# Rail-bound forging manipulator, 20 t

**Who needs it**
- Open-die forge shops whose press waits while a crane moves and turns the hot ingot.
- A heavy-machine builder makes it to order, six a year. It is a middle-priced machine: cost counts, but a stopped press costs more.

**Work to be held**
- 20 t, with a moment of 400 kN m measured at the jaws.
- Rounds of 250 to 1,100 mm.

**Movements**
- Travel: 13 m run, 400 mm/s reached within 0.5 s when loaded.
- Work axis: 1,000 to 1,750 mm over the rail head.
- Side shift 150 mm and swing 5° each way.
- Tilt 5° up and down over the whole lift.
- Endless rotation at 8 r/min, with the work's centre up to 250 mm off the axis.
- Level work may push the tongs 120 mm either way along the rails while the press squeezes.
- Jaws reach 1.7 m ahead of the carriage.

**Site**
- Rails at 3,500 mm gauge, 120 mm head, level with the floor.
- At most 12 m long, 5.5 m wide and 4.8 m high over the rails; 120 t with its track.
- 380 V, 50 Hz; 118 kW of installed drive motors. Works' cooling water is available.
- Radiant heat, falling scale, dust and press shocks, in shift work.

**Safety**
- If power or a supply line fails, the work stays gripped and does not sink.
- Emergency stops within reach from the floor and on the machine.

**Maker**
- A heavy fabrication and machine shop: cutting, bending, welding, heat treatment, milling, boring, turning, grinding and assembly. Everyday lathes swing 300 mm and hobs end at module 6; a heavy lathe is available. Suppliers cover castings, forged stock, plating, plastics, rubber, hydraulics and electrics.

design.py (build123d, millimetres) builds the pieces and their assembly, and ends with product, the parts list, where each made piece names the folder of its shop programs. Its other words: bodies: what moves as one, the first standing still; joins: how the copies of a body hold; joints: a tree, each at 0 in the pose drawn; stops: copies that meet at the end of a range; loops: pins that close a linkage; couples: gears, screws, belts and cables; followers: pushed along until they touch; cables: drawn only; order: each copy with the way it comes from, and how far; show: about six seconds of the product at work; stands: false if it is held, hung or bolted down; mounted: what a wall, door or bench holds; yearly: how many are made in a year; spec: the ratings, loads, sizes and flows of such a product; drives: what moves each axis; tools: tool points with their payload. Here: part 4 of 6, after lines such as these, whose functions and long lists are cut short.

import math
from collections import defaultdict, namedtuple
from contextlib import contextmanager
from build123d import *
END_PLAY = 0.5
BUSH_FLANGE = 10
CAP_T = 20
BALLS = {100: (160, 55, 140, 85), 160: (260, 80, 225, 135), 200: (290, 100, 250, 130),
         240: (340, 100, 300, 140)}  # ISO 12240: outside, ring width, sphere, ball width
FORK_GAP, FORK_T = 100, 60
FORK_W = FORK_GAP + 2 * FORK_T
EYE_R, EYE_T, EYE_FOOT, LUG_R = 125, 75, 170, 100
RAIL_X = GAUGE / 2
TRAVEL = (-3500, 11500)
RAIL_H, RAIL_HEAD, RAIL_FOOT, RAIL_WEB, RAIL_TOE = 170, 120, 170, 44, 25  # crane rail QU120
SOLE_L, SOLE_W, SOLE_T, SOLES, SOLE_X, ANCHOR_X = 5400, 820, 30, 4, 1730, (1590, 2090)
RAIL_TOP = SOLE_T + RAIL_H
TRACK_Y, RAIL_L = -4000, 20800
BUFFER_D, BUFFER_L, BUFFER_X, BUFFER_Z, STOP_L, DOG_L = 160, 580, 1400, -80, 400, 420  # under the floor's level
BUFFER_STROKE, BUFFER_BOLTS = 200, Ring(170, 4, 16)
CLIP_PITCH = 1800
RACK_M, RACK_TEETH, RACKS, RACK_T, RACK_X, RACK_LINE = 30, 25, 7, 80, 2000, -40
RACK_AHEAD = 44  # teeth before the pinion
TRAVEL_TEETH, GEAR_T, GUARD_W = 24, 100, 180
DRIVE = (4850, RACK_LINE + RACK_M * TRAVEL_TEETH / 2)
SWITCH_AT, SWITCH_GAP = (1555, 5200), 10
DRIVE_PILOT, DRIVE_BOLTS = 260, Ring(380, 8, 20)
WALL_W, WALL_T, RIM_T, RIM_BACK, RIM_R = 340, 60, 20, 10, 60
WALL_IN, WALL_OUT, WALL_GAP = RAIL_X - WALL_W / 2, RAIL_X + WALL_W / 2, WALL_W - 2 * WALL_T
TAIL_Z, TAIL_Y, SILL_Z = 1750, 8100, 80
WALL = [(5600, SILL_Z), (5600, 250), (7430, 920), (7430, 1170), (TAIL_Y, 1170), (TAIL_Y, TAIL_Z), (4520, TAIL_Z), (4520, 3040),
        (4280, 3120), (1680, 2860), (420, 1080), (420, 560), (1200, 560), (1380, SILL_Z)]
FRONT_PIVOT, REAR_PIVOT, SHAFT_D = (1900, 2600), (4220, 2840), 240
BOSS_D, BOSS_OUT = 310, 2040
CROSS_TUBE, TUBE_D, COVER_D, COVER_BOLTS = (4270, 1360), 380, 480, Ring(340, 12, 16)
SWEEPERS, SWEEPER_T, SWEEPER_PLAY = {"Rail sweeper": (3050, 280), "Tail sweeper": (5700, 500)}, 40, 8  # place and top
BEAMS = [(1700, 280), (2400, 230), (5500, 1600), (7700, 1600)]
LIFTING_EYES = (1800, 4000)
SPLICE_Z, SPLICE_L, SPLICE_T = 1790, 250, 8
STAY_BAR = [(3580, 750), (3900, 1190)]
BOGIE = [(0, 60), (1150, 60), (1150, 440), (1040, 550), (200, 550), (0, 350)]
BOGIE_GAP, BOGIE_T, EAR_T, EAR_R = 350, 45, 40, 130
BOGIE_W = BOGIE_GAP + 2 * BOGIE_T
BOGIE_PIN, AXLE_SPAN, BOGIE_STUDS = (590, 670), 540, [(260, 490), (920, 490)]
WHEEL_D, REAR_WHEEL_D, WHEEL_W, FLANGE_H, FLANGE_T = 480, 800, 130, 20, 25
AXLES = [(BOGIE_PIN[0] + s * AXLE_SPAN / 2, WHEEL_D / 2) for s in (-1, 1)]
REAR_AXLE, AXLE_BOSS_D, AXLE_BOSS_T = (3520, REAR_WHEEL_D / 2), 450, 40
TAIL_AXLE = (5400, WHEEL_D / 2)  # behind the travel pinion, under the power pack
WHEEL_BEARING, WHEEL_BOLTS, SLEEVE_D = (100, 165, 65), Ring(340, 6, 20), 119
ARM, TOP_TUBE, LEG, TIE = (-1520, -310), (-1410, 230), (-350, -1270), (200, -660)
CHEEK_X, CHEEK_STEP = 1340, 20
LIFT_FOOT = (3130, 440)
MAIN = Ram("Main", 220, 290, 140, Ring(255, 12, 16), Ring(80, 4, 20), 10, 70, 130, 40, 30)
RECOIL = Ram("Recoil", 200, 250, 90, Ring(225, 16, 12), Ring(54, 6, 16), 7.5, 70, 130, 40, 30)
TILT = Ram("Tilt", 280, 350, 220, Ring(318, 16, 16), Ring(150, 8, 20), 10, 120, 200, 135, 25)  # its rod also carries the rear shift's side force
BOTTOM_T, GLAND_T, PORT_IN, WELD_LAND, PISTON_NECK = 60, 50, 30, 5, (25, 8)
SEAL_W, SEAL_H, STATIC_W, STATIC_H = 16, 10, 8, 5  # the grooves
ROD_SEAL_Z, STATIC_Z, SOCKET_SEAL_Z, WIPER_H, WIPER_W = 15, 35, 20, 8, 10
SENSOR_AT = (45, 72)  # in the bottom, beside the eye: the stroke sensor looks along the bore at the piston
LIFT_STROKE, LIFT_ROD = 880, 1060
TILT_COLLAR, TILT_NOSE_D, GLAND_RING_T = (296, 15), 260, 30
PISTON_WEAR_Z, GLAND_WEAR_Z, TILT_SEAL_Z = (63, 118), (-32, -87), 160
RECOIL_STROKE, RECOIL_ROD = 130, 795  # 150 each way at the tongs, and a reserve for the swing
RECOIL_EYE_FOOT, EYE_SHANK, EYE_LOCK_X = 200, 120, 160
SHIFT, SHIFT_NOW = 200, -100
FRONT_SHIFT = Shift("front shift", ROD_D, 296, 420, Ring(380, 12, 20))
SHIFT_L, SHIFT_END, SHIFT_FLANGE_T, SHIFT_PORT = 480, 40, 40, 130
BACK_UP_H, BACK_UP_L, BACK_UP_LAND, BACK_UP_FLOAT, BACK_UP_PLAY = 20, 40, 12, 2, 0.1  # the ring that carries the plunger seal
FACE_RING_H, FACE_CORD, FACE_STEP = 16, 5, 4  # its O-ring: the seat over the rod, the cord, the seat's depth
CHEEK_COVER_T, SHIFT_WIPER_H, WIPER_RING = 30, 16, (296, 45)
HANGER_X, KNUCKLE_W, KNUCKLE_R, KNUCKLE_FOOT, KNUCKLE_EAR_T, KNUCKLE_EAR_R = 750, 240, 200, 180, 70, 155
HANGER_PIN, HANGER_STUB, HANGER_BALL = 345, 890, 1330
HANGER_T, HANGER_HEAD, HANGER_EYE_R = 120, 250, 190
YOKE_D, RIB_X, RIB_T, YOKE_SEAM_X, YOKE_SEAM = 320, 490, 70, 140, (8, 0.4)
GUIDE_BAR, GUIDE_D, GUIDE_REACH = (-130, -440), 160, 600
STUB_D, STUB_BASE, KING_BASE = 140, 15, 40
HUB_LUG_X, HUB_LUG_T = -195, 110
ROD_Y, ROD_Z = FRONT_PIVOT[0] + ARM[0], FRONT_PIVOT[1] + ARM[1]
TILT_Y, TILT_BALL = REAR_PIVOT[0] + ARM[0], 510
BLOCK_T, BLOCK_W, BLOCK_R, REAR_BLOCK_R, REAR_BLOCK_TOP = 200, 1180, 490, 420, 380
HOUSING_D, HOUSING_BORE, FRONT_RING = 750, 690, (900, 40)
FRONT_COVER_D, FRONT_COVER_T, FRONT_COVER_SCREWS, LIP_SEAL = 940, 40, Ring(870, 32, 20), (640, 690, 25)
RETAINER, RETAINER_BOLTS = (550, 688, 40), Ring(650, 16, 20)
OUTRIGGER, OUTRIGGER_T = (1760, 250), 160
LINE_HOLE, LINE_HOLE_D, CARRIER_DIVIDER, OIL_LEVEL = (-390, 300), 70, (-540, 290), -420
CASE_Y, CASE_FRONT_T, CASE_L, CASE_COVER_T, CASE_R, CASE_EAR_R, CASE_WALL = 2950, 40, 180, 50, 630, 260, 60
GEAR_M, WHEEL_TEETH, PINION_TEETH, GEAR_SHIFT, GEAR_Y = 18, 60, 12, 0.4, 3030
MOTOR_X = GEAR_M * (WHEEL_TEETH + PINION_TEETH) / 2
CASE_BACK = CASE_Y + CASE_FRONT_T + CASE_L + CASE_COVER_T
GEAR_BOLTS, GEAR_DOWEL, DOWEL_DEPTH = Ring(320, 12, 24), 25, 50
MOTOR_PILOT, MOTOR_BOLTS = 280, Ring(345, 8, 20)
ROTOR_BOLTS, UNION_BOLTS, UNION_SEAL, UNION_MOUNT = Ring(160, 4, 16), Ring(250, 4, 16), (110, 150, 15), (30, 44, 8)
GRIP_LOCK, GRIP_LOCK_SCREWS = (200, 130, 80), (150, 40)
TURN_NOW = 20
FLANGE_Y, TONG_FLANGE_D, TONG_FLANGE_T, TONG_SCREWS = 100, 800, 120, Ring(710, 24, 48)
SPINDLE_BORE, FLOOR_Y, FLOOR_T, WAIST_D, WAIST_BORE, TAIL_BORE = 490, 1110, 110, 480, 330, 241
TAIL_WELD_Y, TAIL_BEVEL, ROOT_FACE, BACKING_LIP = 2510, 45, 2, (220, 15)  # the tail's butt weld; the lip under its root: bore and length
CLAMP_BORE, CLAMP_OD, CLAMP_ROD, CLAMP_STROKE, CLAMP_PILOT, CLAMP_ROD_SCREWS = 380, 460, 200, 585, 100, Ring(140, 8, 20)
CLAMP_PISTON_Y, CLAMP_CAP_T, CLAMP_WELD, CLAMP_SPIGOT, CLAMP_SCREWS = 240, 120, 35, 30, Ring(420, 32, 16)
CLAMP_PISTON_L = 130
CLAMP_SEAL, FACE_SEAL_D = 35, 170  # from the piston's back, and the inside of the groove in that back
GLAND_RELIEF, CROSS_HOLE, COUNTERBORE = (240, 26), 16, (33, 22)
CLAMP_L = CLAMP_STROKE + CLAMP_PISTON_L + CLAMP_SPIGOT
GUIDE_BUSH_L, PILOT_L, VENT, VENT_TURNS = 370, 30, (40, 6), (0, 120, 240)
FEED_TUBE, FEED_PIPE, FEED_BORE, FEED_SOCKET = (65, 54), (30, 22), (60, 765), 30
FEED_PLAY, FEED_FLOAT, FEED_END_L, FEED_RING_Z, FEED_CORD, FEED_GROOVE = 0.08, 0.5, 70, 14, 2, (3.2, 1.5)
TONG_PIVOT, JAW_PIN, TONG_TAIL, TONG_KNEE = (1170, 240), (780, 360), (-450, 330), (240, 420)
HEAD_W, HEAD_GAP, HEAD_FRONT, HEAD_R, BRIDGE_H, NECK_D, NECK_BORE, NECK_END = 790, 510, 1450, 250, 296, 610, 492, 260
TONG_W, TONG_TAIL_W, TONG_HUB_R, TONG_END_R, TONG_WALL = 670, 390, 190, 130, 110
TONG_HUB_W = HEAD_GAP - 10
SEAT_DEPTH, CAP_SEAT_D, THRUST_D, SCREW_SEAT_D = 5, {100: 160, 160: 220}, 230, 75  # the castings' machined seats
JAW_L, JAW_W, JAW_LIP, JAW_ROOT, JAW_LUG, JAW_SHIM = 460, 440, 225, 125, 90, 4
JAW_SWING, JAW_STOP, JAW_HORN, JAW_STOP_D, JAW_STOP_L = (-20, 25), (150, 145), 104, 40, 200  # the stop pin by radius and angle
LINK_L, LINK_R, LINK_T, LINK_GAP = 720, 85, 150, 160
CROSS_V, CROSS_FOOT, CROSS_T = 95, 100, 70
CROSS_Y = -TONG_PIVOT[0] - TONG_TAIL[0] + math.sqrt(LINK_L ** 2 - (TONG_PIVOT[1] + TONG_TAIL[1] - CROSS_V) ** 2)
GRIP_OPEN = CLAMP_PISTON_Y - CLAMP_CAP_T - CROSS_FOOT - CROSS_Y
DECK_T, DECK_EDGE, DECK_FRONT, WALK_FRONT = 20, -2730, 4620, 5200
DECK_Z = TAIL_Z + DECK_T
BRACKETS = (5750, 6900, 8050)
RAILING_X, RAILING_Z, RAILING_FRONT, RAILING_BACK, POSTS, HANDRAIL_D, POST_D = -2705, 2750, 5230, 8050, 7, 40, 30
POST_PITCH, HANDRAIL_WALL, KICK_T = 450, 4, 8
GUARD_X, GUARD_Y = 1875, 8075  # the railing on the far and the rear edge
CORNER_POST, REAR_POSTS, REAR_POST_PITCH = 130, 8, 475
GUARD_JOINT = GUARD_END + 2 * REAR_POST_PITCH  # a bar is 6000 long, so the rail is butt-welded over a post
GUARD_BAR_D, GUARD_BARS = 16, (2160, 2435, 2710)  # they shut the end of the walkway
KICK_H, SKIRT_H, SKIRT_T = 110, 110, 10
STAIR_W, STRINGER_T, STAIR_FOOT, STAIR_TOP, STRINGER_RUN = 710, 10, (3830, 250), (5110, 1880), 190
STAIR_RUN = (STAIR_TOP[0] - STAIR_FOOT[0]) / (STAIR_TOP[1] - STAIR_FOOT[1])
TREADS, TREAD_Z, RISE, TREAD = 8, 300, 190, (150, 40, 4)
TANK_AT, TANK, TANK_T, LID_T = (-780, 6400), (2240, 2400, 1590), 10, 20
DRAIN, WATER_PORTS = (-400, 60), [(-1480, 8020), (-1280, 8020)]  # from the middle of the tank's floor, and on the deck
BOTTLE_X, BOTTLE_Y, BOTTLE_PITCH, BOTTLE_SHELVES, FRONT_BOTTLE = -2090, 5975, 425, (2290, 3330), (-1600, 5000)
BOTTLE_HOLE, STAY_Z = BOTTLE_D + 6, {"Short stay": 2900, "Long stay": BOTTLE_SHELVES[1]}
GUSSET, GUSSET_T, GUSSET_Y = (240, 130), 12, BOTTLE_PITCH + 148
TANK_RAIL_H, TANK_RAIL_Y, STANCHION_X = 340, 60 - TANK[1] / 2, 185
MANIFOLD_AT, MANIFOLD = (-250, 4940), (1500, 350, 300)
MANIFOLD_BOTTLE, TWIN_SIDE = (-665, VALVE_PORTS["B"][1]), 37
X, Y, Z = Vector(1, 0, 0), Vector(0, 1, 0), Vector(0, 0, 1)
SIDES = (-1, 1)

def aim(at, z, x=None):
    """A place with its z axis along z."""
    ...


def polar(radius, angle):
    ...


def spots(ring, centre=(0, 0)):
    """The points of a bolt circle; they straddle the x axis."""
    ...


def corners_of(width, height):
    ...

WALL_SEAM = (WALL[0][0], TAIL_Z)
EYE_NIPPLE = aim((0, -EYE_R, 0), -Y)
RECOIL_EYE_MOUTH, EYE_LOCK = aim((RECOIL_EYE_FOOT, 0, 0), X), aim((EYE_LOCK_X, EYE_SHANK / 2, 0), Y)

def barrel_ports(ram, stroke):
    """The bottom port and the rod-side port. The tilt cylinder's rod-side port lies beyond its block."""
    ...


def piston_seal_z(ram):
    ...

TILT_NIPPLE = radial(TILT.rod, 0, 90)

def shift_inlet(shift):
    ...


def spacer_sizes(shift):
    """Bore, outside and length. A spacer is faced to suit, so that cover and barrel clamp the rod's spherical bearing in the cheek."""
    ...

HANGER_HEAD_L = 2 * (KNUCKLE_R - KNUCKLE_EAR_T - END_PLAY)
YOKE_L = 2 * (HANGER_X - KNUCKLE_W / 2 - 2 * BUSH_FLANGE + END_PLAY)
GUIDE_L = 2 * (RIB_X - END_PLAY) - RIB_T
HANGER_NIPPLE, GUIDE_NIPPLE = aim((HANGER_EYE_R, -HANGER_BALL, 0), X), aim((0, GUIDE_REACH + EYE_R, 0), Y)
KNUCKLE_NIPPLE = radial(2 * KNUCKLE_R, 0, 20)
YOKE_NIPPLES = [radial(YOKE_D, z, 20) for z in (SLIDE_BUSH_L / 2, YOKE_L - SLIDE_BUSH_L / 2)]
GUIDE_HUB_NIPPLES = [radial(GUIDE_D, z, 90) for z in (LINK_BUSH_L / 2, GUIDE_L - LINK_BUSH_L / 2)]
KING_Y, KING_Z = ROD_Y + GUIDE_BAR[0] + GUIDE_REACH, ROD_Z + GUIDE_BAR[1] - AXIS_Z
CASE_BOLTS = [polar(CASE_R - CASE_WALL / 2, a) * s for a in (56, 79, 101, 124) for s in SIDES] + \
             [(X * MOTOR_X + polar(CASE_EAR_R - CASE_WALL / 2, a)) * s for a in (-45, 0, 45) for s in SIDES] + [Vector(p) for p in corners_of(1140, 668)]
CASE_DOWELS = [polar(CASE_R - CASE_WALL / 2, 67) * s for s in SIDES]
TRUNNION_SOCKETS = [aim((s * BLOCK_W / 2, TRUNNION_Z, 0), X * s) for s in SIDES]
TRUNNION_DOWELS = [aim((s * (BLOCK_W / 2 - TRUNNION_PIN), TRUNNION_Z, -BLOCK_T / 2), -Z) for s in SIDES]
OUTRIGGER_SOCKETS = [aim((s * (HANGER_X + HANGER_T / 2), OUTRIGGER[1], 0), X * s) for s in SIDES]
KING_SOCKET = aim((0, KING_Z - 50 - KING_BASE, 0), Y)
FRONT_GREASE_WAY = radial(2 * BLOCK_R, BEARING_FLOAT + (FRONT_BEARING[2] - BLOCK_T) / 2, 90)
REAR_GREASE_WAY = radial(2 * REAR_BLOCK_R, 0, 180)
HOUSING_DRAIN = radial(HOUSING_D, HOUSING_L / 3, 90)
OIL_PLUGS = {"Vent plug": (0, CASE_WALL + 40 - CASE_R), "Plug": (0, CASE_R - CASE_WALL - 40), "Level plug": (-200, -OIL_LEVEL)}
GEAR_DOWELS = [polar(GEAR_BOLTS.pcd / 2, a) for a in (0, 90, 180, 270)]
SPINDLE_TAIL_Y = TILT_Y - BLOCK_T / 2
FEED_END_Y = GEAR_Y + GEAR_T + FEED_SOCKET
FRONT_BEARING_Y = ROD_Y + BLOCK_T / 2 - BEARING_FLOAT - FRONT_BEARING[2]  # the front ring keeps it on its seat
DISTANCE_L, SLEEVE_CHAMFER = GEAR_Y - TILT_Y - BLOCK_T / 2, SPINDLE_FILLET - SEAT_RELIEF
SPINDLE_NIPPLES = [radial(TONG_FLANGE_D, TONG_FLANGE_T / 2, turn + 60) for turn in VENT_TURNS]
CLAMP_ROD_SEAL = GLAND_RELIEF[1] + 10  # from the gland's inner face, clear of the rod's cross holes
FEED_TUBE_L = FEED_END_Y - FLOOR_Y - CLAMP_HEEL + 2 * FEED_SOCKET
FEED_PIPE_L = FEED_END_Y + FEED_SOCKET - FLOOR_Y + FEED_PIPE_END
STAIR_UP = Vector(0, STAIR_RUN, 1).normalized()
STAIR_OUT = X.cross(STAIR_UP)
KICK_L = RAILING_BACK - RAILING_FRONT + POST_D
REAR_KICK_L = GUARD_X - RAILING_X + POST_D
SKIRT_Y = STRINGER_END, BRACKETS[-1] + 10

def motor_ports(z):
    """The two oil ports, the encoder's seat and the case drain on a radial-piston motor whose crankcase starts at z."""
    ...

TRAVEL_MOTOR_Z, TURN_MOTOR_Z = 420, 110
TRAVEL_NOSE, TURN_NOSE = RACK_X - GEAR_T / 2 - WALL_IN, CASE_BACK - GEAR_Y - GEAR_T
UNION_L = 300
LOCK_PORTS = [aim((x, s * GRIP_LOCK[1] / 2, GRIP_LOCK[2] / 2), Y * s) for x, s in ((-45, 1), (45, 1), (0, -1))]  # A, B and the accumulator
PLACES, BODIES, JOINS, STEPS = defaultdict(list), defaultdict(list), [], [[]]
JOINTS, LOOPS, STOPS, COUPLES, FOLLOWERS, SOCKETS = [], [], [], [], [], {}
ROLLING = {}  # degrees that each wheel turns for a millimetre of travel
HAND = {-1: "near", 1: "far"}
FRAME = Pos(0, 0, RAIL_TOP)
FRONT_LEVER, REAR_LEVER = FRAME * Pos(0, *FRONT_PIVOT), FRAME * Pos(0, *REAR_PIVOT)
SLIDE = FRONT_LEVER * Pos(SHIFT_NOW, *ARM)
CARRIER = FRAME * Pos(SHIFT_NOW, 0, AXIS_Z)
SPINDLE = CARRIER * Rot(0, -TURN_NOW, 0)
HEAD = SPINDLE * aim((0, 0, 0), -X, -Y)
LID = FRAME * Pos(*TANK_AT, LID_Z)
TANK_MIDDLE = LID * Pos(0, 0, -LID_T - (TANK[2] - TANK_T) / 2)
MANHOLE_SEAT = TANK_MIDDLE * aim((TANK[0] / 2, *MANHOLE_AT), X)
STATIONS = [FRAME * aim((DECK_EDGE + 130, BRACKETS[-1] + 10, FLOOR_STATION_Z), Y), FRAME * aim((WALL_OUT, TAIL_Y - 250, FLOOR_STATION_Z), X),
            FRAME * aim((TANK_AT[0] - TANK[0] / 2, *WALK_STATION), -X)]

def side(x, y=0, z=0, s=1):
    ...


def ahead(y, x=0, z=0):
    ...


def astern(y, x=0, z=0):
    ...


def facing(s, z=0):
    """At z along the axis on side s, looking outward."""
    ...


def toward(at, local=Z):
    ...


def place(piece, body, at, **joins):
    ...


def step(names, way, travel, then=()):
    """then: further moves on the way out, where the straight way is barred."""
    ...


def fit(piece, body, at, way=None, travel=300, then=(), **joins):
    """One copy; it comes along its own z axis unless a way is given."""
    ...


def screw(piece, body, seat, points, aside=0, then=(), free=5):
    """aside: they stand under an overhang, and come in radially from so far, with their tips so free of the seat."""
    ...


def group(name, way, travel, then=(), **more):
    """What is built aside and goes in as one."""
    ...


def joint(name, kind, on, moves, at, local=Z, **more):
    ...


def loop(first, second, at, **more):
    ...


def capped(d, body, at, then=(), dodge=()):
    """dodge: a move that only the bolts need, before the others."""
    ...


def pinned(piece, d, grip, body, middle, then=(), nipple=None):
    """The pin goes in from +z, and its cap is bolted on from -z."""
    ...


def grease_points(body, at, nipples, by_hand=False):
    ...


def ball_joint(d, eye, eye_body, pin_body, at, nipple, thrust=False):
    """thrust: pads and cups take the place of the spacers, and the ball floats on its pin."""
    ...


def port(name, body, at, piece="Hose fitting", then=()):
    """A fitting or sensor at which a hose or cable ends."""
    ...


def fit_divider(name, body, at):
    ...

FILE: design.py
def lay_track():
    last, pitch = TRACK_Y + (SOLES * SOLE_L + RAIL_L) // 2, math.pi * RACK_M
    for s in SIDES:
        soles = [fit("Sole plate", "track", Pos(s * SOLE_X, TRACK_Y + (k + 0.5) * SOLE_L, SOLE_T / 2) * Rot(0, 0, 90 - 90 * s)) for k in range(SOLES)]
        under = lambda y: soles[int((y - TRACK_Y) // SOLE_L)]
        for k in range(RACKS):
            y = DRIVE[0] + (k * RACK_TEETH - RACK_AHEAD) * pitch
            fit("Rack", "track", FRAME * side(s * RACK_X, y, RACK_LINE), Z, weld=under(y + RACK_TEETH * pitch / 2))
        for y in (SWITCH_AT[1] + end for end in TRAVEL):
            fit("Switch cam", "track", FRAME * side(s * SWITCH_AT[0], y, (SILL_Z - 35 - SWITCH_GAP - RAIL_H) / 2), Z, weld=under(y))
        ends = [FRAME * aim((s * BUFFER_X, BEAMS[0][0] + end + e * (DOG_L / 2 + BUFFER_L), 0), X * e, Y * e) for e, end in zip(SIDES, TRAVEL)]
        for at in ends:
            fit("End stop", "track", at, Z, weld=under(at.position.Y))
        rail = fit("Rail", "track", FRAME * ahead(last, s * RAIL_X), Z, 500)
        for y in range(TRACK_Y + CLIP_PITCH // 2, last, CLIP_PITCH):
            clips = [FRAME * aim((s * RAIL_X + e * RAIL_FOOT / 2, y, -RAIL_H), -Y * e, X * e) for e in SIDES]
            step([place("Rail clip", "track", at, weld=under(y), clamp=rail) for at in clips], Z, 300)
        for seat in (at * aim((0, BUFFER_Z, 0), -X) for at in ends):
            step([place("Buffer", "track", seat), place("Buffer ram", "track", seat)], toward(seat), 300)
            for p in spots(BUFFER_BOLTS):
                screw("Bolt M16x40", "track", seat * Pos(0, 0, 20), [p], then=[X * toward(seat, p).X, Z * 400])


def weld_wall(s):
    middle, sweepers = FRAME * side(s * RAIL_X), [FRAME * ahead(y, s * RAIL_X) for y, _ in SWEEPERS.values()]
    front, back = (Vector(0, *WALL[k]) for k in (9, 8))
    along = (back - front).normalized()
    inner = fit("Wall plate", "frame", FRAME * side(s * (WALL_IN + WALL_T / 2)))
    inner_tail = fit("Tail plate", "frame", FRAME * side(s * (WALL_IN + WALL_T / 2)), Y, weld=inner)
    between = [fit(piece, "frame", middle, X * s, weld=inner) for piece in ("Top rim", "Deck rim", "Sill rim", "Window liner")]
    between += [fit("Rail sweeper", "frame", sweepers[0], X * s, weld=inner)]
    between += [fit("Pivot boss", "frame", FRAME * side(s * BOSS_OUT, *p, -s), X * s, 600, weld=inner) for p in (FRONT_PIVOT, REAR_PIVOT)]
    behind = [fit(piece, "frame", at, X * s, weld=inner_tail) for piece, at in (("Tail rim", middle), ("Tail sweeper", sweepers[1]))]
    outer = fit("Wall plate", "frame", FRAME * side(s * (WALL_OUT - WALL_T / 2)), X * s, weld=between)
    outer_tail = fit("Tail plate", "frame", FRAME * side(s * (WALL_OUT - WALL_T / 2)), X * s, weld=[outer, *behind])
    fit("Axle boss", "frame", FRAME * side(s * WALL_OUT, *REAR_AXLE, s), weld=outer)
    for e, cheek in ((-s, inner), (s, outer)):
        fit("Bogie boss", "frame", FRAME * side(s * RAIL_X + e * WALL_W / 2, *BOGIE_PIN, e), weld=cheek)
    slope = (front - Vector(0, *WALL[10])).normalized()
    splice = front + slope * ((SPLICE_Z - front.Z) / slope.Z) + X.cross(slope) * (SPLICE_T / 2 - RIM_BACK) + X * (s * RAIL_X)
    fit("Splice plate", "frame", FRAME * aim(splice, X.cross(slope)), weld=between[0])
    fit("Pinion guard", "frame", FRAME * side(s * (WALL_OUT + GUARD_W / 2), *DRIVE), X * s, weld=outer)
    fit("Switch bracket", "frame", FRAME * aim((s * SWITCH_AT[0], SWITCH_AT[1], SILL_Z + 10), Z, X * s), -X * s, weld=inner)
    for y in LIFTING_EYES:
        foot = front + along * (y - front.Y) - X.cross(along) * RIM_BACK + X * (s * RAIL_X)
        fit("Lifting eye", "frame", FRAME * aim(foot, -along), Z, weld=between[0])
    return [inner if y < WALL_SEAM[0] else inner_tail for y, _ in BEAMS], outer, outer_tail


def weld_frame():
    with group("near wall", -X, 500):
        near, near_outer, near_tail = weld_wall(-1)
    beams = [fit("Cross beam", "frame", FRAME * side(-WALL_IN, *p), weld=wall) for p, wall in zip(BEAMS, near)]
    for x in (s * CHEEK_X + e * (FORK_GAP + FORK_T) / 2 for e in SIDES for s in SIDES):
        fit("Lift lug", "frame", FRAME * side(x), Y, weld=beams[1])
    for s in SIDES:
        fit("Buffer dog", "frame", FRAME * side(s * BUFFER_X, BEAMS[0][0]), -Z, weld=beams[0])
    with group("far wall", X, 500):
        far, _, far_tail = weld_wall(1)
    JOINS.extend([beam, wall, "weld"] for beam, wall in zip(beams, far))
    fit("Cross tube", "frame", FRAME * side(0, *CROSS_TUBE), travel=4200, weld=[near[0], far[0]])
    brackets = [fit("Deck bracket", "frame", FRAME * ahead(y, -WALL_OUT, TAIL_Z), -X, weld=near_tail) for y in BRACKETS]
    deck = fit("Deck", "frame", FRAME * Pos(0, 0, TAIL_Z + DECK_T / 2), travel=1600, weld=[*near[2:], *far[2:], *brackets, *beams[2:]])
    weld_stair(deck, near_outer)
    fit("Side skirt", "frame", FRAME * side(DECK_EDGE + 40 - SKIRT_T / 2, sum(SKIRT_Y) / 2, TAIL_Z - SKIRT_H / 2), -X, weld=deck)
    fit("Front skirt", "frame", FRAME * ahead(WALK_FRONT + 1.5 * SKIRT_T, RAILING_X + (STAIR_W + STRINGER_T) / 2, TAIL_Z - SKIRT_H / 2), -Z, 100, weld=deck)
    weld_tank(deck)
    weld_guard_rail(deck)
    for at, wall in zip(STATIONS, (brackets[-1], far_tail, "Tank side-1")):
        fit("Station pad", "frame", at, weld=wall)
    for s in SIDES:
        fit("Tube cover", "frame", FRAME * side(s * WALL_OUT, *CROSS_TUBE, s), travel=42, then=[Y * -700])
        screw("Bolt M16x40", "frame", FRAME * side(s * (WALL_OUT + CAP_T), *CROSS_TUBE, s), spots(COVER_BOLTS), then=[Z * 200, Y * -700], free=2)


def weld_stair(deck, wall):
    inner_x = RAILING_X + STAIR_W + STRINGER_T
    middle = lambda z: STAIR_FOOT[0] + STRINGER_RUN / 2 + (z - STAIR_FOOT[1]) * STAIR_RUN
    stays = [fit("Stair stay", "frame", FRAME * Pos((inner_x + STRINGER_T / 2 - WALL_OUT) / 2, middle(z), z), -X, weld=wall) for z in (800, 1100)]
    low, high = (Vector(-WALL_OUT - 20, *p) for p in STAY_BAR)
    fit("Stay bar", "frame", FRAME * aim((low + high) / 2, X.cross(high - low), high - low), -X, weld=wall)
    with group("stair", -X, 900):
        inner = fit("Stringer", "frame", FRAME * side(inner_x))
        treads = [fit("Tread", "frame", FRAME * aim(((inner_x + RAILING_X) / 2, middle(z - TREAD[1] / 2), z), Z, Y), -X, weld=inner)
                  for z in range(TREAD_Z, TREAD_Z + TREADS * RISE, RISE)]
        outer = fit("Stringer", "frame", FRAME * side(RAILING_X), -X, weld=treads)
    JOINS.extend([a, b, "weld"] for a, b in ((inner, deck), (inner, stays[0]), (inner, stays[1])))
    kick = fit("Kick plate", "frame", FRAME * side(RAILING_X - (POST_D + KICK_T) / 2, (RAILING_FRONT + RAILING_BACK) / 2, DECK_Z + KICK_H / 2), -X, weld=deck)
    # Posts and outer stringer are welded to the deck as well; these small seams are not listed
    posts = [fit("Railing post", "frame", FRAME * Pos(RAILING_X, RAILING_BACK - k * POST_PITCH, DECK_Z), weld=kick) for k in range(POSTS)]
    struts = [fit("Stair strut", "frame", FRAME * aim(Vector(RAILING_X, *STAIR_FOOT) + STAIR_UP * far, STAIR_OUT), weld=outer) for far in (480, 1400)]
    JOINS.append([outer, posts[-1], "weld"])
    fit("Handrail", "frame", FRAME * side(RAILING_X), Z, weld=[*posts, *struts])


def weld_guard_rail(deck):
    posts, out, corner = [], (POST_D + KICK_T) / 2, Vector(GUARD_X, GUARD_Y, DECK_Z)
    for way, aside, piece, middle, count, pitch in ((-Y, X, "Kick plate", KICK_L / 2 + 20, POSTS, POST_PITCH),
                                                    (-X, Y, "Rear kick plate", (REAR_KICK_L - POST_D) / 2, REAR_POSTS, REAR_POST_PITCH)):
        kick = fit(piece, "frame", FRAME * aim(corner + way * middle + aside * out + Z * (KICK_H / 2), aside), weld=deck)
        posts += [fit("Railing post", "frame", FRAME * Pos(corner + way * (CORNER_POST + k * pitch)), weld=kick) for k in range(count)]
    rail = fit("Guard rail", "frame", FRAME * Pos(0, 0, RAILING_Z), weld=posts[:-2])
    fit("Guard rail end", "frame", FRAME * side(GUARD_JOINT, GUARD_Y, RAILING_Z, -1), Z, weld=[rail, *posts[-3:]])
    for z in GUARD_BARS:
        fit("Guard bar", "frame", FRAME * side(RAILING_X - POST_D / 2, RAILING_BACK + (POST_D + GUARD_BAR_D) / 2, z), Y, weld=["Railing post-1", posts[-1]])


def weld_tank(deck):
    (width, depth, _), middle = TANK, TANK_MIDDLE
    with group("tank", Z, 1800):
        floor = fit("Tank floor", "frame", FRAME * Pos(*TANK_AT, DECK_Z + TANK_T / 2))
        sides = [fit(piece, "frame", middle * side(s * (width - TANK_T) / 2), Z, weld=floor) for s, piece in zip(SIDES, ("Tank side", "Manhole side"))]
        fit("Manhole ring", "frame", MANHOLE_SEAT, weld=sides[1])
        fit("Tank baffle", "frame", FRAME * ahead(TANK_AT[1] - 520, TANK_AT[0], DECK_Z + TANK_T + 400), Z, 1700, weld=[floor, *sides])
        ends = [fit("Tank end", "frame", middle * ahead(s * (depth - TANK_T) / 2), Y * s, weld=[floor, *sides]) for s in SIDES]
        shelves = [fit("Bottle shelf", "frame", FRAME * Pos(BOTTLE_X, BOTTLE_Y, z), -X, weld=sides[0]) for z in BOTTLE_SHELVES]
        for s in SIDES:
            fit("Shelf gusset", "frame", FRAME * ahead(BOTTLE_Y + s * GUSSET_Y, TANK_AT[0] - width / 2, BOTTLE_SHELVES[0] - 10), -X, weld=[sides[0], shelves[0]])
        for piece, p in (("Short stay", Vector(FRONT_BOTTLE)), ("Long stay", Vector(MANIFOLD_AT) + Vector(MANIFOLD_BOTTLE))):
            fit(piece, "frame", FRAME * Pos(p + Z * STAY_Z[piece]), -Y, weld=ends[0])
        for s, end in zip(SIDES, ends):
            fit("Drain valve", "frame", FRAME * Pos(*TANK_AT, DECK_Z + TANK_T) * aim((DRAIN[0], s * depth / 2, DRAIN[1]), Y * s, -X * s), weld=end)
        lid = fit("Tank lid", "frame", LID * Pos(0, 0, -LID_T / 2), weld=[*sides, *ends])
        stanchion = fit("Tank stanchion", "frame", LID * Pos(STANCHION_X, TANK_RAIL_Y), weld=lid)
        fit("Tank rail", "frame", LID * ahead(TANK_RAIL_Y), Z, weld=[lid, stanchion])
    JOINS.append([floor, deck, "weld"])


def build_ram(kind, name, ram, stroke, rod_length, at, tip, foot_body, tip_body):
    """A cylinder whose barrel starts at `at`, and whose rod's eye lies `tip` along it."""
    tube_body, rod_body, out, family = f"{name} barrel", f"{name} rod", toward(at), ram.family
    level = lambda z: at * Pos(0, 0, z)
    eye_foot = {MAIN: EYE_FOOT, RECOIL: RECOIL_EYE_FOOT, TILT: 0}[ram]
    rod_z, mouth = tip - rod_length - eye_foot, stroke + ram.piston + ram.spigot
    drawn = rod_z + ram.socket - ram.piston
    wall = fit(f"{kind} barrel", tube_body, at)
    floor = fit(f"{family} bottom", tube_body, at * facing(-1), weld=wall)
    if foot_body:
        foot = at * aim((0, 0, -BOTTOM_T - EYE_FOOT), Y, Z)
        ball_joint(100, fit("Cylinder eye", tube_body, foot, -out, weld=floor), tube_body, foot_body, foot, foot * EYE_NIPPLE)
    else:
        fit("Tilt block", tube_body, REAR_LEVER * Pos(SHIFT_NOW, *ARM), out, 500, weld=wall)
    with group(rod_body, out, mouth + 20):
        rod, end = fit(f"{kind} rod", rod_body, level(rod_z)), at * aim((0, 0, tip), Y, -Z)
        if ram is TILT:
            ball_joint(100, rod, rod_body, tip_body, end, end * TILT_NIPPLE, thrust=True)
            fit("Gland ring", tube_body, level(mouth + TILT_COLLAR[1]), -out, mouth)
        elif ram is RECOIL:
            ball_joint(100, fit("Recoil eye", rod_body, end, out), rod_body, tip_body, end, end * EYE_NIPPLE)
            fit("Set screw", rod_body, end * EYE_LOCK, travel=40)
        else:
            ball_joint(100, fit("Cylinder eye", rod_body, end, out, weld=rod), rod_body, tip_body, end, end * EYE_NIPPLE)
        with group(f"{name} gland", -out, mouth):
            head = fit(f"{family} gland", tube_body, level(mouth))
            fit(f"{family} rod seal", tube_body, level(mouth + ROD_SEAL_Z - SEAL_W / 2))
            fit(f"{family} wiper", tube_body, level(mouth + GLAND_T), press=head)
            fit(f"{family} gland seal", tube_body, level(mouth - STATIC_Z - STATIC_W / 2), -out)
            for z in GLAND_WEAR_Z * (ram is TILT):
                fit("Gland wear ring", tube_body, level(mouth + z), -out, 150, snap=head)
        with group(f"{name} piston", -out, 300):
            plunger = fit(f"{family} piston", rod_body, level(drawn))
            fit(f"{family} piston seal", rod_body, level(drawn + piston_seal_z(ram) - SEAL_W / 2), -out)
            fit(f"{family} socket seal", rod_body, level(rod_z + ram.socket - SOCKET_SEAL_Z - STATIC_W / 2))
            for z in PISTON_WEAR_Z[::-1] * (ram is TILT):
                fit("Piston wear ring", rod_body, level(drawn + z), -out, 200, snap=plunger)
        screw({MAIN: "Screw M20x90", RECOIL: "Screw M16x80", TILT: "Screw M20x70"}[ram], rod_body, level(drawn + ram.recess) * facing(-1), spots(ram.piston_screws))
    flange = TILT_COLLAR[1] + GLAND_RING_T if ram is TILT else GLAND_T
    screw(f"Screw M{ram.gland_screws.thread}x70", tube_body, level(mouth + flange), spots(ram.gland_screws), 300)
    fittings = ["Burst valve" if holds else "Hose fitting" for holds in (ram is not RECOIL, ram is TILT)]  # on each side that holds a load up
    for label, seat, piece in zip("AB", barrel_ports(ram, stroke), fittings):
        port(f"{name} {label}", tube_body, at * seat, piece)
    port(f"{name} sensor", tube_body, at * facing(-1, BOTTOM_T) * Pos(Vector(SENSOR_AT) * (ram is not TILT)), "Plug" if "far" in name else "Bottom sensor")
    joint(name, "slide", tube_body, rod_body, level(mouth), range=[-drawn, stroke - drawn])
    STOPS.extend({"joint": name, "at": end, "between": [plunger, other]} for end, other in ((-drawn, floor), (stroke - drawn, head)))


def pin_to_pin(foot, tip, ports=1):
    """The barrel's place and the reach of a cylinder between two pins; its ports look up (1) or down (-1)."""
    way = (tip.position - foot.position).normalized()
    back = BOTTOM_T + EYE_FOOT
    return aim(foot.position + way * back, way, way.cross(X) * ports), (tip.position - foot.position).length - back


def fit_lift_cylinder(s):
    name, foot, tip = f"{HAND[s]} lift", FRAME * side(s * CHEEK_X, *LIFT_FOOT, s), FRONT_LEVER * side(s * CHEEK_X, *LEG, s)
    at, reach = pin_to_pin(foot, tip)
    joint(f"{name} foot", "hinge", "frame", f"{name} barrel", foot)
    with group(name, toward(at), 3000):
        build_ram("Lift", name, MAIN, LIFT_STROKE, LIFT_ROD, at, reach, "frame", "front lever")
    pinned("Eye pin", 100, FORK_W, "frame", foot)
    loop(f"{name} rod", "front lever", tip, type="ball")


def fit_wheel(kind, name, on, middle):
    sleeve = "Rear wheel sleeve" if on == "frame" else "Bogie wheel sleeve"
    with group(name, -Z, 900):
        tread = fit(kind, name, middle)
        for s in SIDES:
            at = middle * facing(s)
            step([place("Wheel bearing outer", name, at, press=tread), place("Wheel bearing inner", on, at)], toward(at), 200)
            fit(f"{kind} flange", name, middle * facing(s, WHEEL_W / 2))
            screw("Bolt M20x50", name, middle * facing(s, WHEEL_W / 2 + FLANGE_T), spots(WHEEL_BOLTS))
            fit(sleeve, on, middle * facing(s, WHEEL_W / 2))
    joint(name, "hinge", on, name, middle)
    ROLLING[name] = -math.degrees(toward(middle).X / (middle.position.Z - RAIL_TOP))


def fit_running_gear(s):
    hand, rail, bogie, number = HAND[s], f"Rail-{(s + 3) // 2}", f"{HAND[s]} bogie", (s + 1) // 2
    inward = lambda p: FRAME * side(s * RAIL_X, *p, -s)
    joint(bogie, "hinge", "frame", bogie, inward(BOGIE_PIN), range=[-1.5, 1.5])
    FOLLOWERS.append({"joint": bogie, "between": [f"Bogie wheel-{3 * number + 1}", rail], "toward": -s})
    for e in SIDES:
        fit("Bogie bush", "frame", inward(BOGIE_PIN) * facing(e, BOGIE_W / 2 - BUSH_FLANGE), press=f"Wall plate-{2 * number + (3 - e) // 2}")
    with group(bogie, -Z, 900):
        first = fit("Bogie side", bogie, FRAME * side(s * RAIL_X - (BOGIE_GAP + BOGIE_T) / 2))
        nose = fit("Bogie nose", bogie, FRAME * side(s * RAIL_X), weld=first)
        back = fit("Bogie back", bogie, FRAME * astern(BOGIE[1][0] - 17, s * RAIL_X, 250), X, weld=first)
        second = fit("Bogie side", bogie, FRAME * side(s * RAIL_X + (BOGIE_GAP + BOGIE_T) / 2), weld=[nose, back])
        for e, cheek in zip(SIDES, (first, second)):
            fit("Bogie ear", bogie, FRAME * side(s * RAIL_X + e * (BOGIE_W + EAR_T) / 2, *BOGIE_PIN), X * e, weld=cheek)
        for p in BOGIE_STUDS:  # these bolts only plug the threads for the lifting eyes
            screw("Bolt M24x40", bogie, inward(p) * facing(-1, BOGIE_W / 2), [(0, 0)])
        for p, which in zip(AXLES, ("first", "second")):
            fit_wheel("Bogie wheel", f"{hand} {which} wheel", bogie, inward(p))
            pinned("Bogie axle", 100, BOGIE_W, bogie, inward(p))
    pinned("Bogie pin", 100, BOGIE_W + 2 * EAR_T, bogie, inward(BOGIE_PIN), nipple="Grease plug")
    fit_wheel("Rear wheel", f"{hand} rear wheel", "frame", inward(REAR_AXLE))
    pinned("Rear axle", 100, WALL_W + AXLE_BOSS_T, "frame", inward(REAR_AXLE) * Pos(0, 0, -AXLE_BOSS_T / 2))
    fit_wheel("Bogie wheel", f"{hand} tail wheel", "frame", inward(TAIL_AXLE))
    pinned("Tail axle", 100, WALL_W, "frame", inward(TAIL_AXLE))
    pinion = fit_motor("Travel", f"{hand} travel", "frame", FRAME * side(s * WALL_IN, *DRIVE, -s), TRAVEL_NOSE, TRAVEL_MOTOR_Z, DRIVE_BOLTS, s < 0)
    COUPLES.append({"follows": f"{hand} travel pinion", "drive": "travel", "ratio": -s * 360 / (math.pi * RACK_M * TRAVEL_TEETH),
                    "between": [pinion, f"Rack-{RACKS * number + 1}"]})
    port(f"{hand} limit", "frame", FRAME * Pos(s * SWITCH_AT[0], SWITCH_AT[1], SILL_Z + 20), "Limit switch", [X * (-s * 100), Y * 3000])


def fit_motor(kind, name, on, at, nose, crankcase, bolts, encoder, phase=0):
    """A hydraulic motor with its pinion. The small pinion passes through the pilot bore; the large one goes on afterwards."""
    body, end = f"{name} pinion", at * Rot(0, 0, phase) * facing(-1, nose)

    def keyed(piece, d):
        pinion = fit(piece, body, end * Pos(0, 0, GEAR_T / 2))
        capped(d, body, end * Pos(0, 0, GEAR_T))
        return pinion

    with group(f"{name} motor", toward(at), 600):
        step([place(f"{kind} motor", on, at), place(f"{kind} motor shaft", body, end)], Z, 0)
        pinion = kind == "Turn" and keyed("Gear pinion", 100)
        fittings = {"A": "Hose fitting", "B": "Hose fitting", "encoder": "Encoder" if encoder else "Plug", "leak": "Leak fitting"}
        for (label, piece), seat in zip(fittings.items(), motor_ports(crankcase)):
            port(f"{name} {label}", on, at * seat, piece)
    screw("Bolt M20x70", on, at * Pos(0, 0, 30), spots(bolts), 130)
    joint(body, "hinge", on, body, end)
    return pinion or keyed("Travel pinion", 160)


def build_clamp_cylinder():
    station = lambda y: SPINDLE * astern(y)
    cap_y = CROSS_Y + CROSS_FOOT
    mouth = cap_y + CLAMP_CAP_T + CLAMP_L
    wall = fit("Clamp barrel", "clamp", station(cap_y + CLAMP_CAP_T))
    cap = fit("Clamp cap", "clamp", station(cap_y), -Y, weld=wall)
    for s in SIDES:
        fit("Crosshead lug", "clamp", HEAD * Pos(-CROSS_Y, 0, s * (LINK_GAP + CROSS_T) / 2), -Y, weld=cap)
    with group("clamp piston", Y, 900):
        fit("Clamp rod", "spindle", SPINDLE * ahead(FLOOR_Y))
        with group("clamp gland", -Y, 900):
            head = fit("Clamp gland", "clamp", station(mouth))
            fit("Clamp rod seal", "clamp", station(mouth - CLAMP_SPIGOT + CLAMP_ROD_SEAL))
            fit("Clamp wiper", "clamp", station(mouth + GLAND_T), press=head)
            fit("Clamp gland seal", "clamp", station(mouth - (CLAMP_SPIGOT + STATIC_W) / 2), -Y)
        with group("clamp piston head", -Y, 300):
            fit("Clamp piston", "spindle", station(CLAMP_PISTON_Y))
            fit("Clamp piston seal", "spindle", station(CLAMP_PISTON_Y + CLAMP_PISTON_L - CLAMP_SEAL - SEAL_W / 2), -Y)
            fit("Clamp face seal", "spindle", station(CLAMP_PISTON_Y + CLAMP_PISTON_L - STATIC_H))
        screw("Screw M20x140", "spindle", SPINDLE * ahead(CLAMP_PISTON_Y + COUNTERBORE[1]), spots(CLAMP_ROD_SCREWS))
    screw("Screw M16x70", "clamp", station(mouth + GLAND_T), spots(CLAMP_SCREWS))


def build_spindle():
    station = lambda y: SPINDLE * astern(y)
    spindle = fit("Spindle", "spindle", station(FLANGE_Y))
    fit("Spindle tail", "spindle", station(TAIL_WELD_Y), weld=spindle)
    fit("Guide bush", "spindle", station(FLANGE_Y - PILOT_L), -Y, 400, press=spindle)
    for nipple in SPINDLE_NIPPLES:
        fit("Pin nipple", "spindle", station(FLANGE_Y) * nipple, travel=20)
    with group("clamp cylinder", -Y, 1200):
        build_clamp_cylinder()
    screw("Screw M20x140", "spindle", station(FLOOR_Y + FLOOR_T), spots(CLAMP_ROD_SCREWS), then=[Y * 2000])
    for piece, end, length in (("Feed pipe", FEED_END_Y + FEED_SOCKET - FEED_FLOAT, FEED_PIPE_L), ("Feed tube", FEED_END_Y - FEED_FLOAT, FEED_TUBE_L)):
        with group(piece.lower(), Y, length + 100):
            middle = fit(piece, "spindle", SPINDLE * ahead(end - FEED_END_L))
            for at in (SPINDLE * ahead(end), station(end - length)):
                fit(f"{piece} end", "spindle", at, -toward(at), weld=middle)
                fit(f"{piece} ring", "spindle", at * Pos(0, 0, FEED_RING_Z), -toward(at), 30)
    fit("Seal sleeve", "spindle", station(FLANGE_Y + TONG_FLANGE_T), travel=3100, press=spindle)
    fit("Distance ring", "spindle", station(SPINDLE_TAIL_Y - DISTANCE_L), travel=1000, press=spindle)
    with group("front cover", Y, 3100):
        at = CARRIER * ahead(ROD_Y - BLOCK_T / 2)
        fit("Lip seal", "carrier", at * Pos(0, 0, FRONT_COVER_T - LIP_SEAL[2]), press=fit("Front cover", "carrier", at))
    at = station(FRONT_BEARING_Y)
    step([place("Front bearing inner", "spindle", at, press=spindle), place("Front bearing outer", "carrier", at)], Y, 3100)

def build_carrier():
    station = lambda y, x=0: CARRIER * astern(y, x)
    housing = fit("Housing tube", "carrier", station(ROD_Y + BLOCK_T / 2 + FRONT_RING[1]))
    outrigger = fit("Outrigger", "carrier", CARRIER * ahead(OUTRIGGER[0]), Y, 1000, weld=housing)
    saddle = fit("King saddle", "carrier", CARRIER * ahead(KING_Y), Z, weld=housing)
    fit("King pin", "carrier", CARRIER * ahead(KING_Y) * KING_SOCKET, press=saddle, weld=saddle)
    ring = fit("Front ring", "carrier", station(ROD_Y + BLOCK_T / 2), -Y, weld=housing)
    front = fit("Front block", "carrier", CARRIER * ahead(ROD_Y), weld=ring)
    rear = fit("Rear block", "carrier", CARRIER * ahead(TILT_Y), Y, weld=housing)
    for s, seat in zip(SIDES, OUTRIGGER_SOCKETS):
        fit("Stub", "carrier", CARRIER * side(seat.position.X, *OUTRIGGER, s), press=outrigger, weld=outrigger)
    neck = fit("Housing neck", "carrier", station(TILT_Y + BLOCK_T / 2), weld=rear)
    case = fit("Case front", "carrier", station(CASE_Y + CASE_FRONT_T / 2), weld=neck)
    fit("Case rim", "carrier", station(CASE_Y + CASE_FRONT_T + CASE_L / 2), weld=case)
    for s, seat, dowel in zip(SIDES, TRUNNION_SOCKETS, TRUNNION_DOWELS):
        fit("Trunnion", "carrier", CARRIER * ahead(ROD_Y) * aim(seat.position, X * s, -Z), press=front)
        fit("Dowel 25x100", "carrier", CARRIER * ahead(ROD_Y) * dowel * Pos(0, 0, -2 * DOWEL_DEPTH), travel=120, press=front)
    port("front bearing", "carrier", CARRIER * ahead(ROD_Y) * FRONT_GREASE_WAY * Rot(0, 0, -90), "Grease elbow")
    port("rear bearing", "carrier", CARRIER * ahead(TILT_Y) * REAR_GREASE_WAY * Rot(0, 0, 90), "Grease elbow")
    fit("Port plug", "carrier", PLACES["Housing tube"][0] * HOUSING_DRAIN, travel=80)
    fit_divider("carrier", "carrier", CARRIER * ahead(OUTRIGGER[0] - OUTRIGGER_T / 2, *CARRIER_DIVIDER))
    fit("Thrust ring", "carrier", CARRIER * ahead(SPINDLE_TAIL_Y), travel=2400)  # rides in on the spindle; two studs from the tail draw it to its place
    with group("spindle", -Y, 3100):
        build_spindle()
    screw("Screw M20x70", "carrier", CARRIER * ahead(ROD_Y - BLOCK_T / 2 - FRONT_COVER_T), spots(FRONT_COVER_SCREWS))
    at = station(SPINDLE_TAIL_Y)
    step([place("Rear bearing inner", "spindle", at, press="Spindle tail-1"), place("Rear bearing outer", "carrier", at)], Y, 700)
    fit("Bearing retainer", "carrier", station(TILT_Y + BLOCK_T / 2), travel=700)
    screw("Screw M20x280", "carrier", station(TILT_Y + BLOCK_T / 2 + RETAINER[2]), spots(RETAINER_BOLTS))
    fit("Distance ring", "spindle", station(TILT_Y + BLOCK_T / 2), travel=500, press="Spindle tail-1")
    wheel_back = SPINDLE * astern(GEAR_Y + GEAR_T)
    step([place("Dowel 25x100", "spindle", SPINDLE * astern(GEAR_Y - DOWEL_DEPTH) * Pos(p), press="Spindle tail-1") for p in GEAR_DOWELS], Y, 300)
    gear = fit("Gear wheel", "spindle", SPINDLE * astern(GEAR_Y + GEAR_T / 2))
    screw("Bolt M24x140", "spindle", wheel_back, spots(GEAR_BOLTS))
    fit("Union rotor", "spindle", wheel_back)
    screw("Bolt M16x40", "spindle", wheel_back * Pos(0, 0, 20), spots(ROTOR_BOLTS))
    step([place("Dowel 25x100", "carrier", station(CASE_BACK - 2 * DOWEL_DEPTH) * Pos(p), press="Case rim-1") for p in CASE_DOWELS], Y, 300)
    cover = fit("Case cover", "carrier", station(CASE_BACK - CASE_COVER_T / 2), travel=400)
    screw("Bolt M20x80", "carrier", station(CASE_BACK), CASE_BOLTS)
    fit("Union seal", "carrier", station(CASE_BACK - UNION_SEAL[2]), press=cover)
    with group("union", Y, 300):
        union = fit("Union housing", "carrier", station(CASE_BACK + UNION_MOUNT[2]))
        for s in SIDES:
            step([place("Union mount", "carrier", station(CASE_BACK + UNION_MOUNT[2] + 10) * Pos(p) * facing(s), press=union) for p in spots(UNION_BOLTS)], Y * s, 50)
    screw("Bolt M16x60", "carrier", station(CASE_BACK + 20 + 2 * UNION_MOUNT[2]), spots(UNION_BOLTS))
    lock = station(CASE_BACK + UNION_MOUNT[2] + UNION_L)
    fit("Grip lock", "carrier", lock)
    screw("Screw M12x100", "carrier", lock * Pos(0, 0, GRIP_LOCK[2]), corners_of(*GRIP_LOCK_SCREWS))
    fit("Grip accumulator", "carrier", lock * LOCK_PORTS[2])
    port("grip pressure", "carrier", lock * Pos(0, 0, GRIP_LOCK[2]), "Pressure sensor")
    for label, seat in zip("AB", LOCK_PORTS):
        port(f"grip {label}", "carrier", lock * seat)
    for plug, p in OIL_PLUGS.items():
        fit(plug, "carrier", station(CASE_BACK) * Pos(*p))
    ratio = WHEEL_TEETH / PINION_TEETH
    for s, where in zip(SIDES, (180, 0)):
        name, phase = f"{HAND[s]} rotation", where + 180 + 180 / PINION_TEETH + (TURN_NOW + where) * ratio
        pinion = fit_motor("Turn", name, "carrier", station(CASE_BACK, s * MOTOR_X), TURN_NOSE, TURN_MOTOR_Z, MOTOR_BOLTS, s < 0, phase)
        COUPLES.append({"follows": f"{name} pinion", "drive": "rotation", "ratio": -ratio, "between": [pinion, gear]})


def build_tongs():
    joint("rotation", "hinge", "carrier", "spindle", CARRIER * ahead(ROD_Y))
    joint("grip", "slide", "spindle", "clamp", SPINDLE * astern(CLAMP_PISTON_Y), range=[GRIP_OPEN - CLAMP_STROKE, GRIP_OPEN])
    STOPS.extend({"joint": "grip", "at": end, "between": ["Clamp piston-1", other]}
                 for end, other in ((GRIP_OPEN - CLAMP_STROKE, "Clamp gland-1"), (GRIP_OPEN, "Clamp cap-1")))
    fit("Tong head", "spindle", HEAD, -Y, 500)
    screw("Screw M48x180", "spindle", SPINDLE * ahead(FLANGE_Y - TONG_FLANGE_T), spots(TONG_SCREWS), 150)
    for s, which in ((1, "upper"), (-1, "lower")):
        lever, link, jaw, half = f"{which} tong", f"{which} link", f"{which} jaw", HEAD * facing(s)
        pivot, cross = half * Pos(*TONG_PIVOT), half * Pos(-CROSS_Y, CROSS_V)
        tail, tip, outward = pivot * Pos(*TONG_TAIL), pivot * Pos(*JAW_PIN), toward(half, Y)
        along = (tail.position - cross.position).normalized()
        with group(link, along, 900):
            bar = fit("Tong link", link, aim(cross.position, toward(half), along))
            for at in (cross, tail):
                fit("Tong bush", link, at * facing(1, LINK_GAP / 2 - END_PLAY), press=bar)
        fit("Crosshead pin", "clamp", cross * facing(-s, LINK_GAP / 2 + CROSS_T), travel=700)
        fit("Pin nipple", "clamp", cross * facing(-s, LINK_GAP / 2 + CROSS_T + CAP_T))
        capped(100, "clamp", cross * facing(s, LINK_GAP / 2 + CROSS_T), [Y * -700, outward * 900], [outward * -50])
        with group(lever, outward, 700):
            casting = fit("Tong lever", lever, pivot)
            for e in SIDES:
                fit("Lever bush", lever, pivot * facing(e, TONG_HUB_W / 2 - SEAT_DEPTH), press=casting)
            with group(jaw, -outward, 500):
                vee = fit("Jaw", jaw, tip)
                for e in SIDES:
                    fit("Jaw shim", jaw, tip * facing(e, JAW_W / 2 + END_PLAY / 2))
            pinned("Jaw pin", 100, TONG_W - 2 * SEAT_DEPTH, lever, tip, nipple="Grease plug")
            stops = [fit("Stop pin", lever, tip * Pos(polar(*JAW_STOP)) * facing(e, TONG_W / 2 - JAW_STOP_L), press=casting) for e in SIDES]
        pinned("Tong pin", 160, HEAD_W - 2 * SEAT_DEPTH, "spindle", pivot * facing(-s), nipple="Grease plug")
        pinned("Tail pin", 100, TONG_TAIL_W - 2 * SEAT_DEPTH, lever, tail, nipple="Pin nipple")
        joint(lever, "hinge", "spindle", lever, pivot)
        joint(link, "hinge", "clamp", link, cross)
        joint(jaw, "hinge", lever, jaw, tip, range=list(JAW_SWING), holds_by="load")  # the ingot sets the jaws; empty, they hang on their stop pins
        STOPS.extend({"joint": jaw, "at": end, "between": [vee, stops[0]]} for end in JAW_SWING)
        loop(link, lever, tail)


def hang_carrier(s):
    hand, top = HAND[s], SLIDE * Pos(s * HANGER_X, 0, 0)
    knuckle, hanger, recoil = f"{hand} knuckle", f"{hand} hanger", f"{hand} recoil"
    wrist, trunnion = top * astern(0, 0, -HANGER_PIN), top * side(0, 0, -HANGER_BALL, s)
    joint(knuckle, "hinge", "shift rod", knuckle, top, X)
    joint(hanger, "hinge", knuckle, hanger, wrist)
    if s < 0:
        joint("trunnion", "ball", hanger, "carrier", trunnion)
    else:
        loop(hanger, "carrier", trunnion, type="ball")
    with group(hanger, X * s, 500):
        bar = fit("Hanger", hanger, top * side(0))
        head = fit("Hanger head", hanger, wrist, Z, weld=bar)
        fit("Stub", hanger, top * side(s * HANGER_T / 2, 0, -HANGER_STUB, s), press=bar, weld=bar)
        ball_joint(160, bar, hanger, "carrier", trunnion, top * side(0) * HANGER_NIPPLE)
        for e in SIDES:
            fit("Pin bush", hanger, wrist * facing(e, HANGER_HEAD_L / 2), press=head)
        with group(knuckle, Z, 400):
            plates = [fit("Knuckle plate", knuckle, top * side(-KNUCKLE_W / 4))]
            plates.append(fit("Knuckle plate", knuckle, top * side(KNUCKLE_W / 4), weld=plates))
            for e in SIDES:
                fit("Knuckle ear", knuckle, top * ahead(e * (KNUCKLE_R - KNUCKLE_EAR_T / 2), 0, -HANGER_PIN), -Z, weld=plates)
            for e, eye in zip(SIDES, plates):
                fit("Slide bush", knuckle, top * side(e * KNUCKLE_W / 2, s=e), press=eye)
                grease_points(knuckle, top * side(e * KNUCKLE_W / 4), [KNUCKLE_NIPPLE])
        pinned("Hanger pin", 160, 2 * KNUCKLE_R, knuckle, wrist, nipple="Grease plug")
    x = s * (HANGER_X + HANGER_T / 2 + STUB_BASE + 50)
    foot, tip = CARRIER * side(x, *OUTRIGGER, s), SLIDE * side(x, 0, -HANGER_STUB, s)
    joint(f"{recoil} foot", "ball", "carrier", f"{recoil} barrel", foot)
    with group(recoil, X * s, 300):
        build_ram("Recoil", recoil, RECOIL, RECOIL_STROKE, RECOIL_ROD, *pin_to_pin(foot, tip, -1), "carrier", hanger)
    loop(f"{recoil} rod", hanger, tip, type="ball")
    for d, body, at in ((160, "carrier", trunnion), (100, "carrier", foot), (100, hanger, tip)):
        capped(d, body, at * Pos(0, 0, d / 2))


def fit_yoke():
    bar, king = SLIDE * side(0, *GUIDE_BAR), CARRIER * Pos(0, KING_Y, KING_Z)
    joint("yoke", "hinge", "shift rod", "yoke", SLIDE, X)
    joint("guide link", "hinge", "yoke", "guide link", bar)
    loop("guide link", "carrier", king, type="ball")
    with group("yoke", Z, 600):
        sleeve = fit("Yoke tube", "yoke", SLIDE * side(-YOKE_L / 2))
        for s in SIDES:
            fit("Yoke rib", "yoke", SLIDE * side(s * RIB_X), -Z, weld=sleeve)
        for s in SIDES:
            fit("Yoke bush", "yoke", SLIDE * side(s * YOKE_L / 2, s=s), press=sleeve)
        grease_points("yoke", SLIDE * side(-YOKE_L / 2), YOKE_NIPPLES)
        with group("guide link", Y, 600):
            hub = fit("Guide hub", "guide link", bar * Pos(0, 0, -GUIDE_L / 2))
            arm = fit("Guide arm", "guide link", SLIDE * Pos(0, *GUIDE_BAR), Y, weld=hub)
            fit("Hub lug", "guide link", bar * Pos(0, 0, HUB_LUG_X), -Y, weld=hub)
            grease_points("guide link", bar * Pos(0, 0, -GUIDE_L / 2), GUIDE_HUB_NIPPLES, by_hand=True)
            ball_joint(100, arm, "guide link", "carrier", king, SLIDE * Pos(0, *GUIDE_BAR) * GUIDE_NIPPLE)
            for s in SIDES:
                fit("Link bush", "guide link", bar * facing(s, GUIDE_L / 2), press=hub)
        fit("Guide shaft", "yoke", bar, travel=1300)
        for s in SIDES:
            capped(100, "yoke", bar * facing(s, RIB_X + RIB_T / 2))
    capped(100, "carrier", king * Pos(0, 0, 50))


def sized(shift, piece):
    """The front shift has the same pieces as the rear one, in the size of its thicker rod."""
    return f"Front {piece.lower()}" if shift is FRONT_SHIFT else piece


def fit_shift_cylinder(shift, s, body, at, plunger):
    name, out = shift.name, toward(at)
    with group(f"{HAND[s]} {name} cylinder", out, 500):
        wall = fit(sized(shift, "Shift barrel"), body, at)
        fit(sized(shift, "Shift flange"), body, at, -out, weld=wall)
        end = fit(sized(shift, "Shift end"), body, at * Pos(0, 0, SHIFT_L), weld=wall)
        with group(f"{HAND[s]} {name} seals", -out, 100):
            fit(sized(shift, "Backing ring"), body, at)
            fit(sized(shift, "Plunger seal"), body, at * Pos(0, 0, BACK_UP_LAND), travel=50)
            fit(sized(shift, "Face ring"), body, at * Pos(0, 0, BACK_UP_L - FACE_STEP / 2), travel=20)
    screw("Screw M20x70", body, at * Pos(0, 0, SHIFT_FLANGE_T), spots(shift.bolts))
    port(f"{name} {'AB'[s > 0]}", body, at * shift_inlet(shift))
    port(f"{HAND[s]} {name} sensor", body, at * Pos(0, 0, SHIFT_L + SHIFT_END), "Stroke sensor" if s > 0 else "Plug")
    STOPS.append({"joint": name + ".slide" * (body == "rear lever"), "at": s * SHIFT - SHIFT_NOW, "between": [plunger, end]})


def fit_rod_bearing(shift, body, face, cheek, thickness):
    """The rod slides in a bronze ball, which tilts with it. face: the cheek's inner face, looking outward."""
    width, spacer = BALLS[shift.rod][1], spacer_sizes(shift)[2]
    at, inward, top = face * Pos(0, 0, thickness - spacer - width / 2), face * facing(-1), face * facing(-1, CHEEK_COVER_T)
    step([place(sized(shift, "Rod bearing seat"), body, at, press=cheek), place(sized(shift, "Rod bearing ball"), body, at)], toward(inward), 250)
    for s in SIDES if shift is FRONT_SHIFT else [1]:
        fit(sized(shift, "Cheek spacer"), body, at * facing(s, width / 2), travel=100)
    cover = fit(sized(shift, "Cheek cover"), body, inward, travel=100)
    screw("Bolt M20x70", body, top, spots(shift.bolts))
    if shift is FRONT_SHIFT:
        cover, top = fit("Wiper ring", body, top, travel=100, press=cover), top * Pos(0, 0, WIPER_RING[1])
    fit(sized(shift, "Plunger wiper"), body, top, travel=50, press=cover)


def fit_pivot_shaft(pivot):
    fit("Pivot shaft", "frame", pivot * side(0), travel=4200)
    for s in SIDES:
        capped(SHAFT_D, "frame", pivot * side(s * BOSS_OUT, s=s))
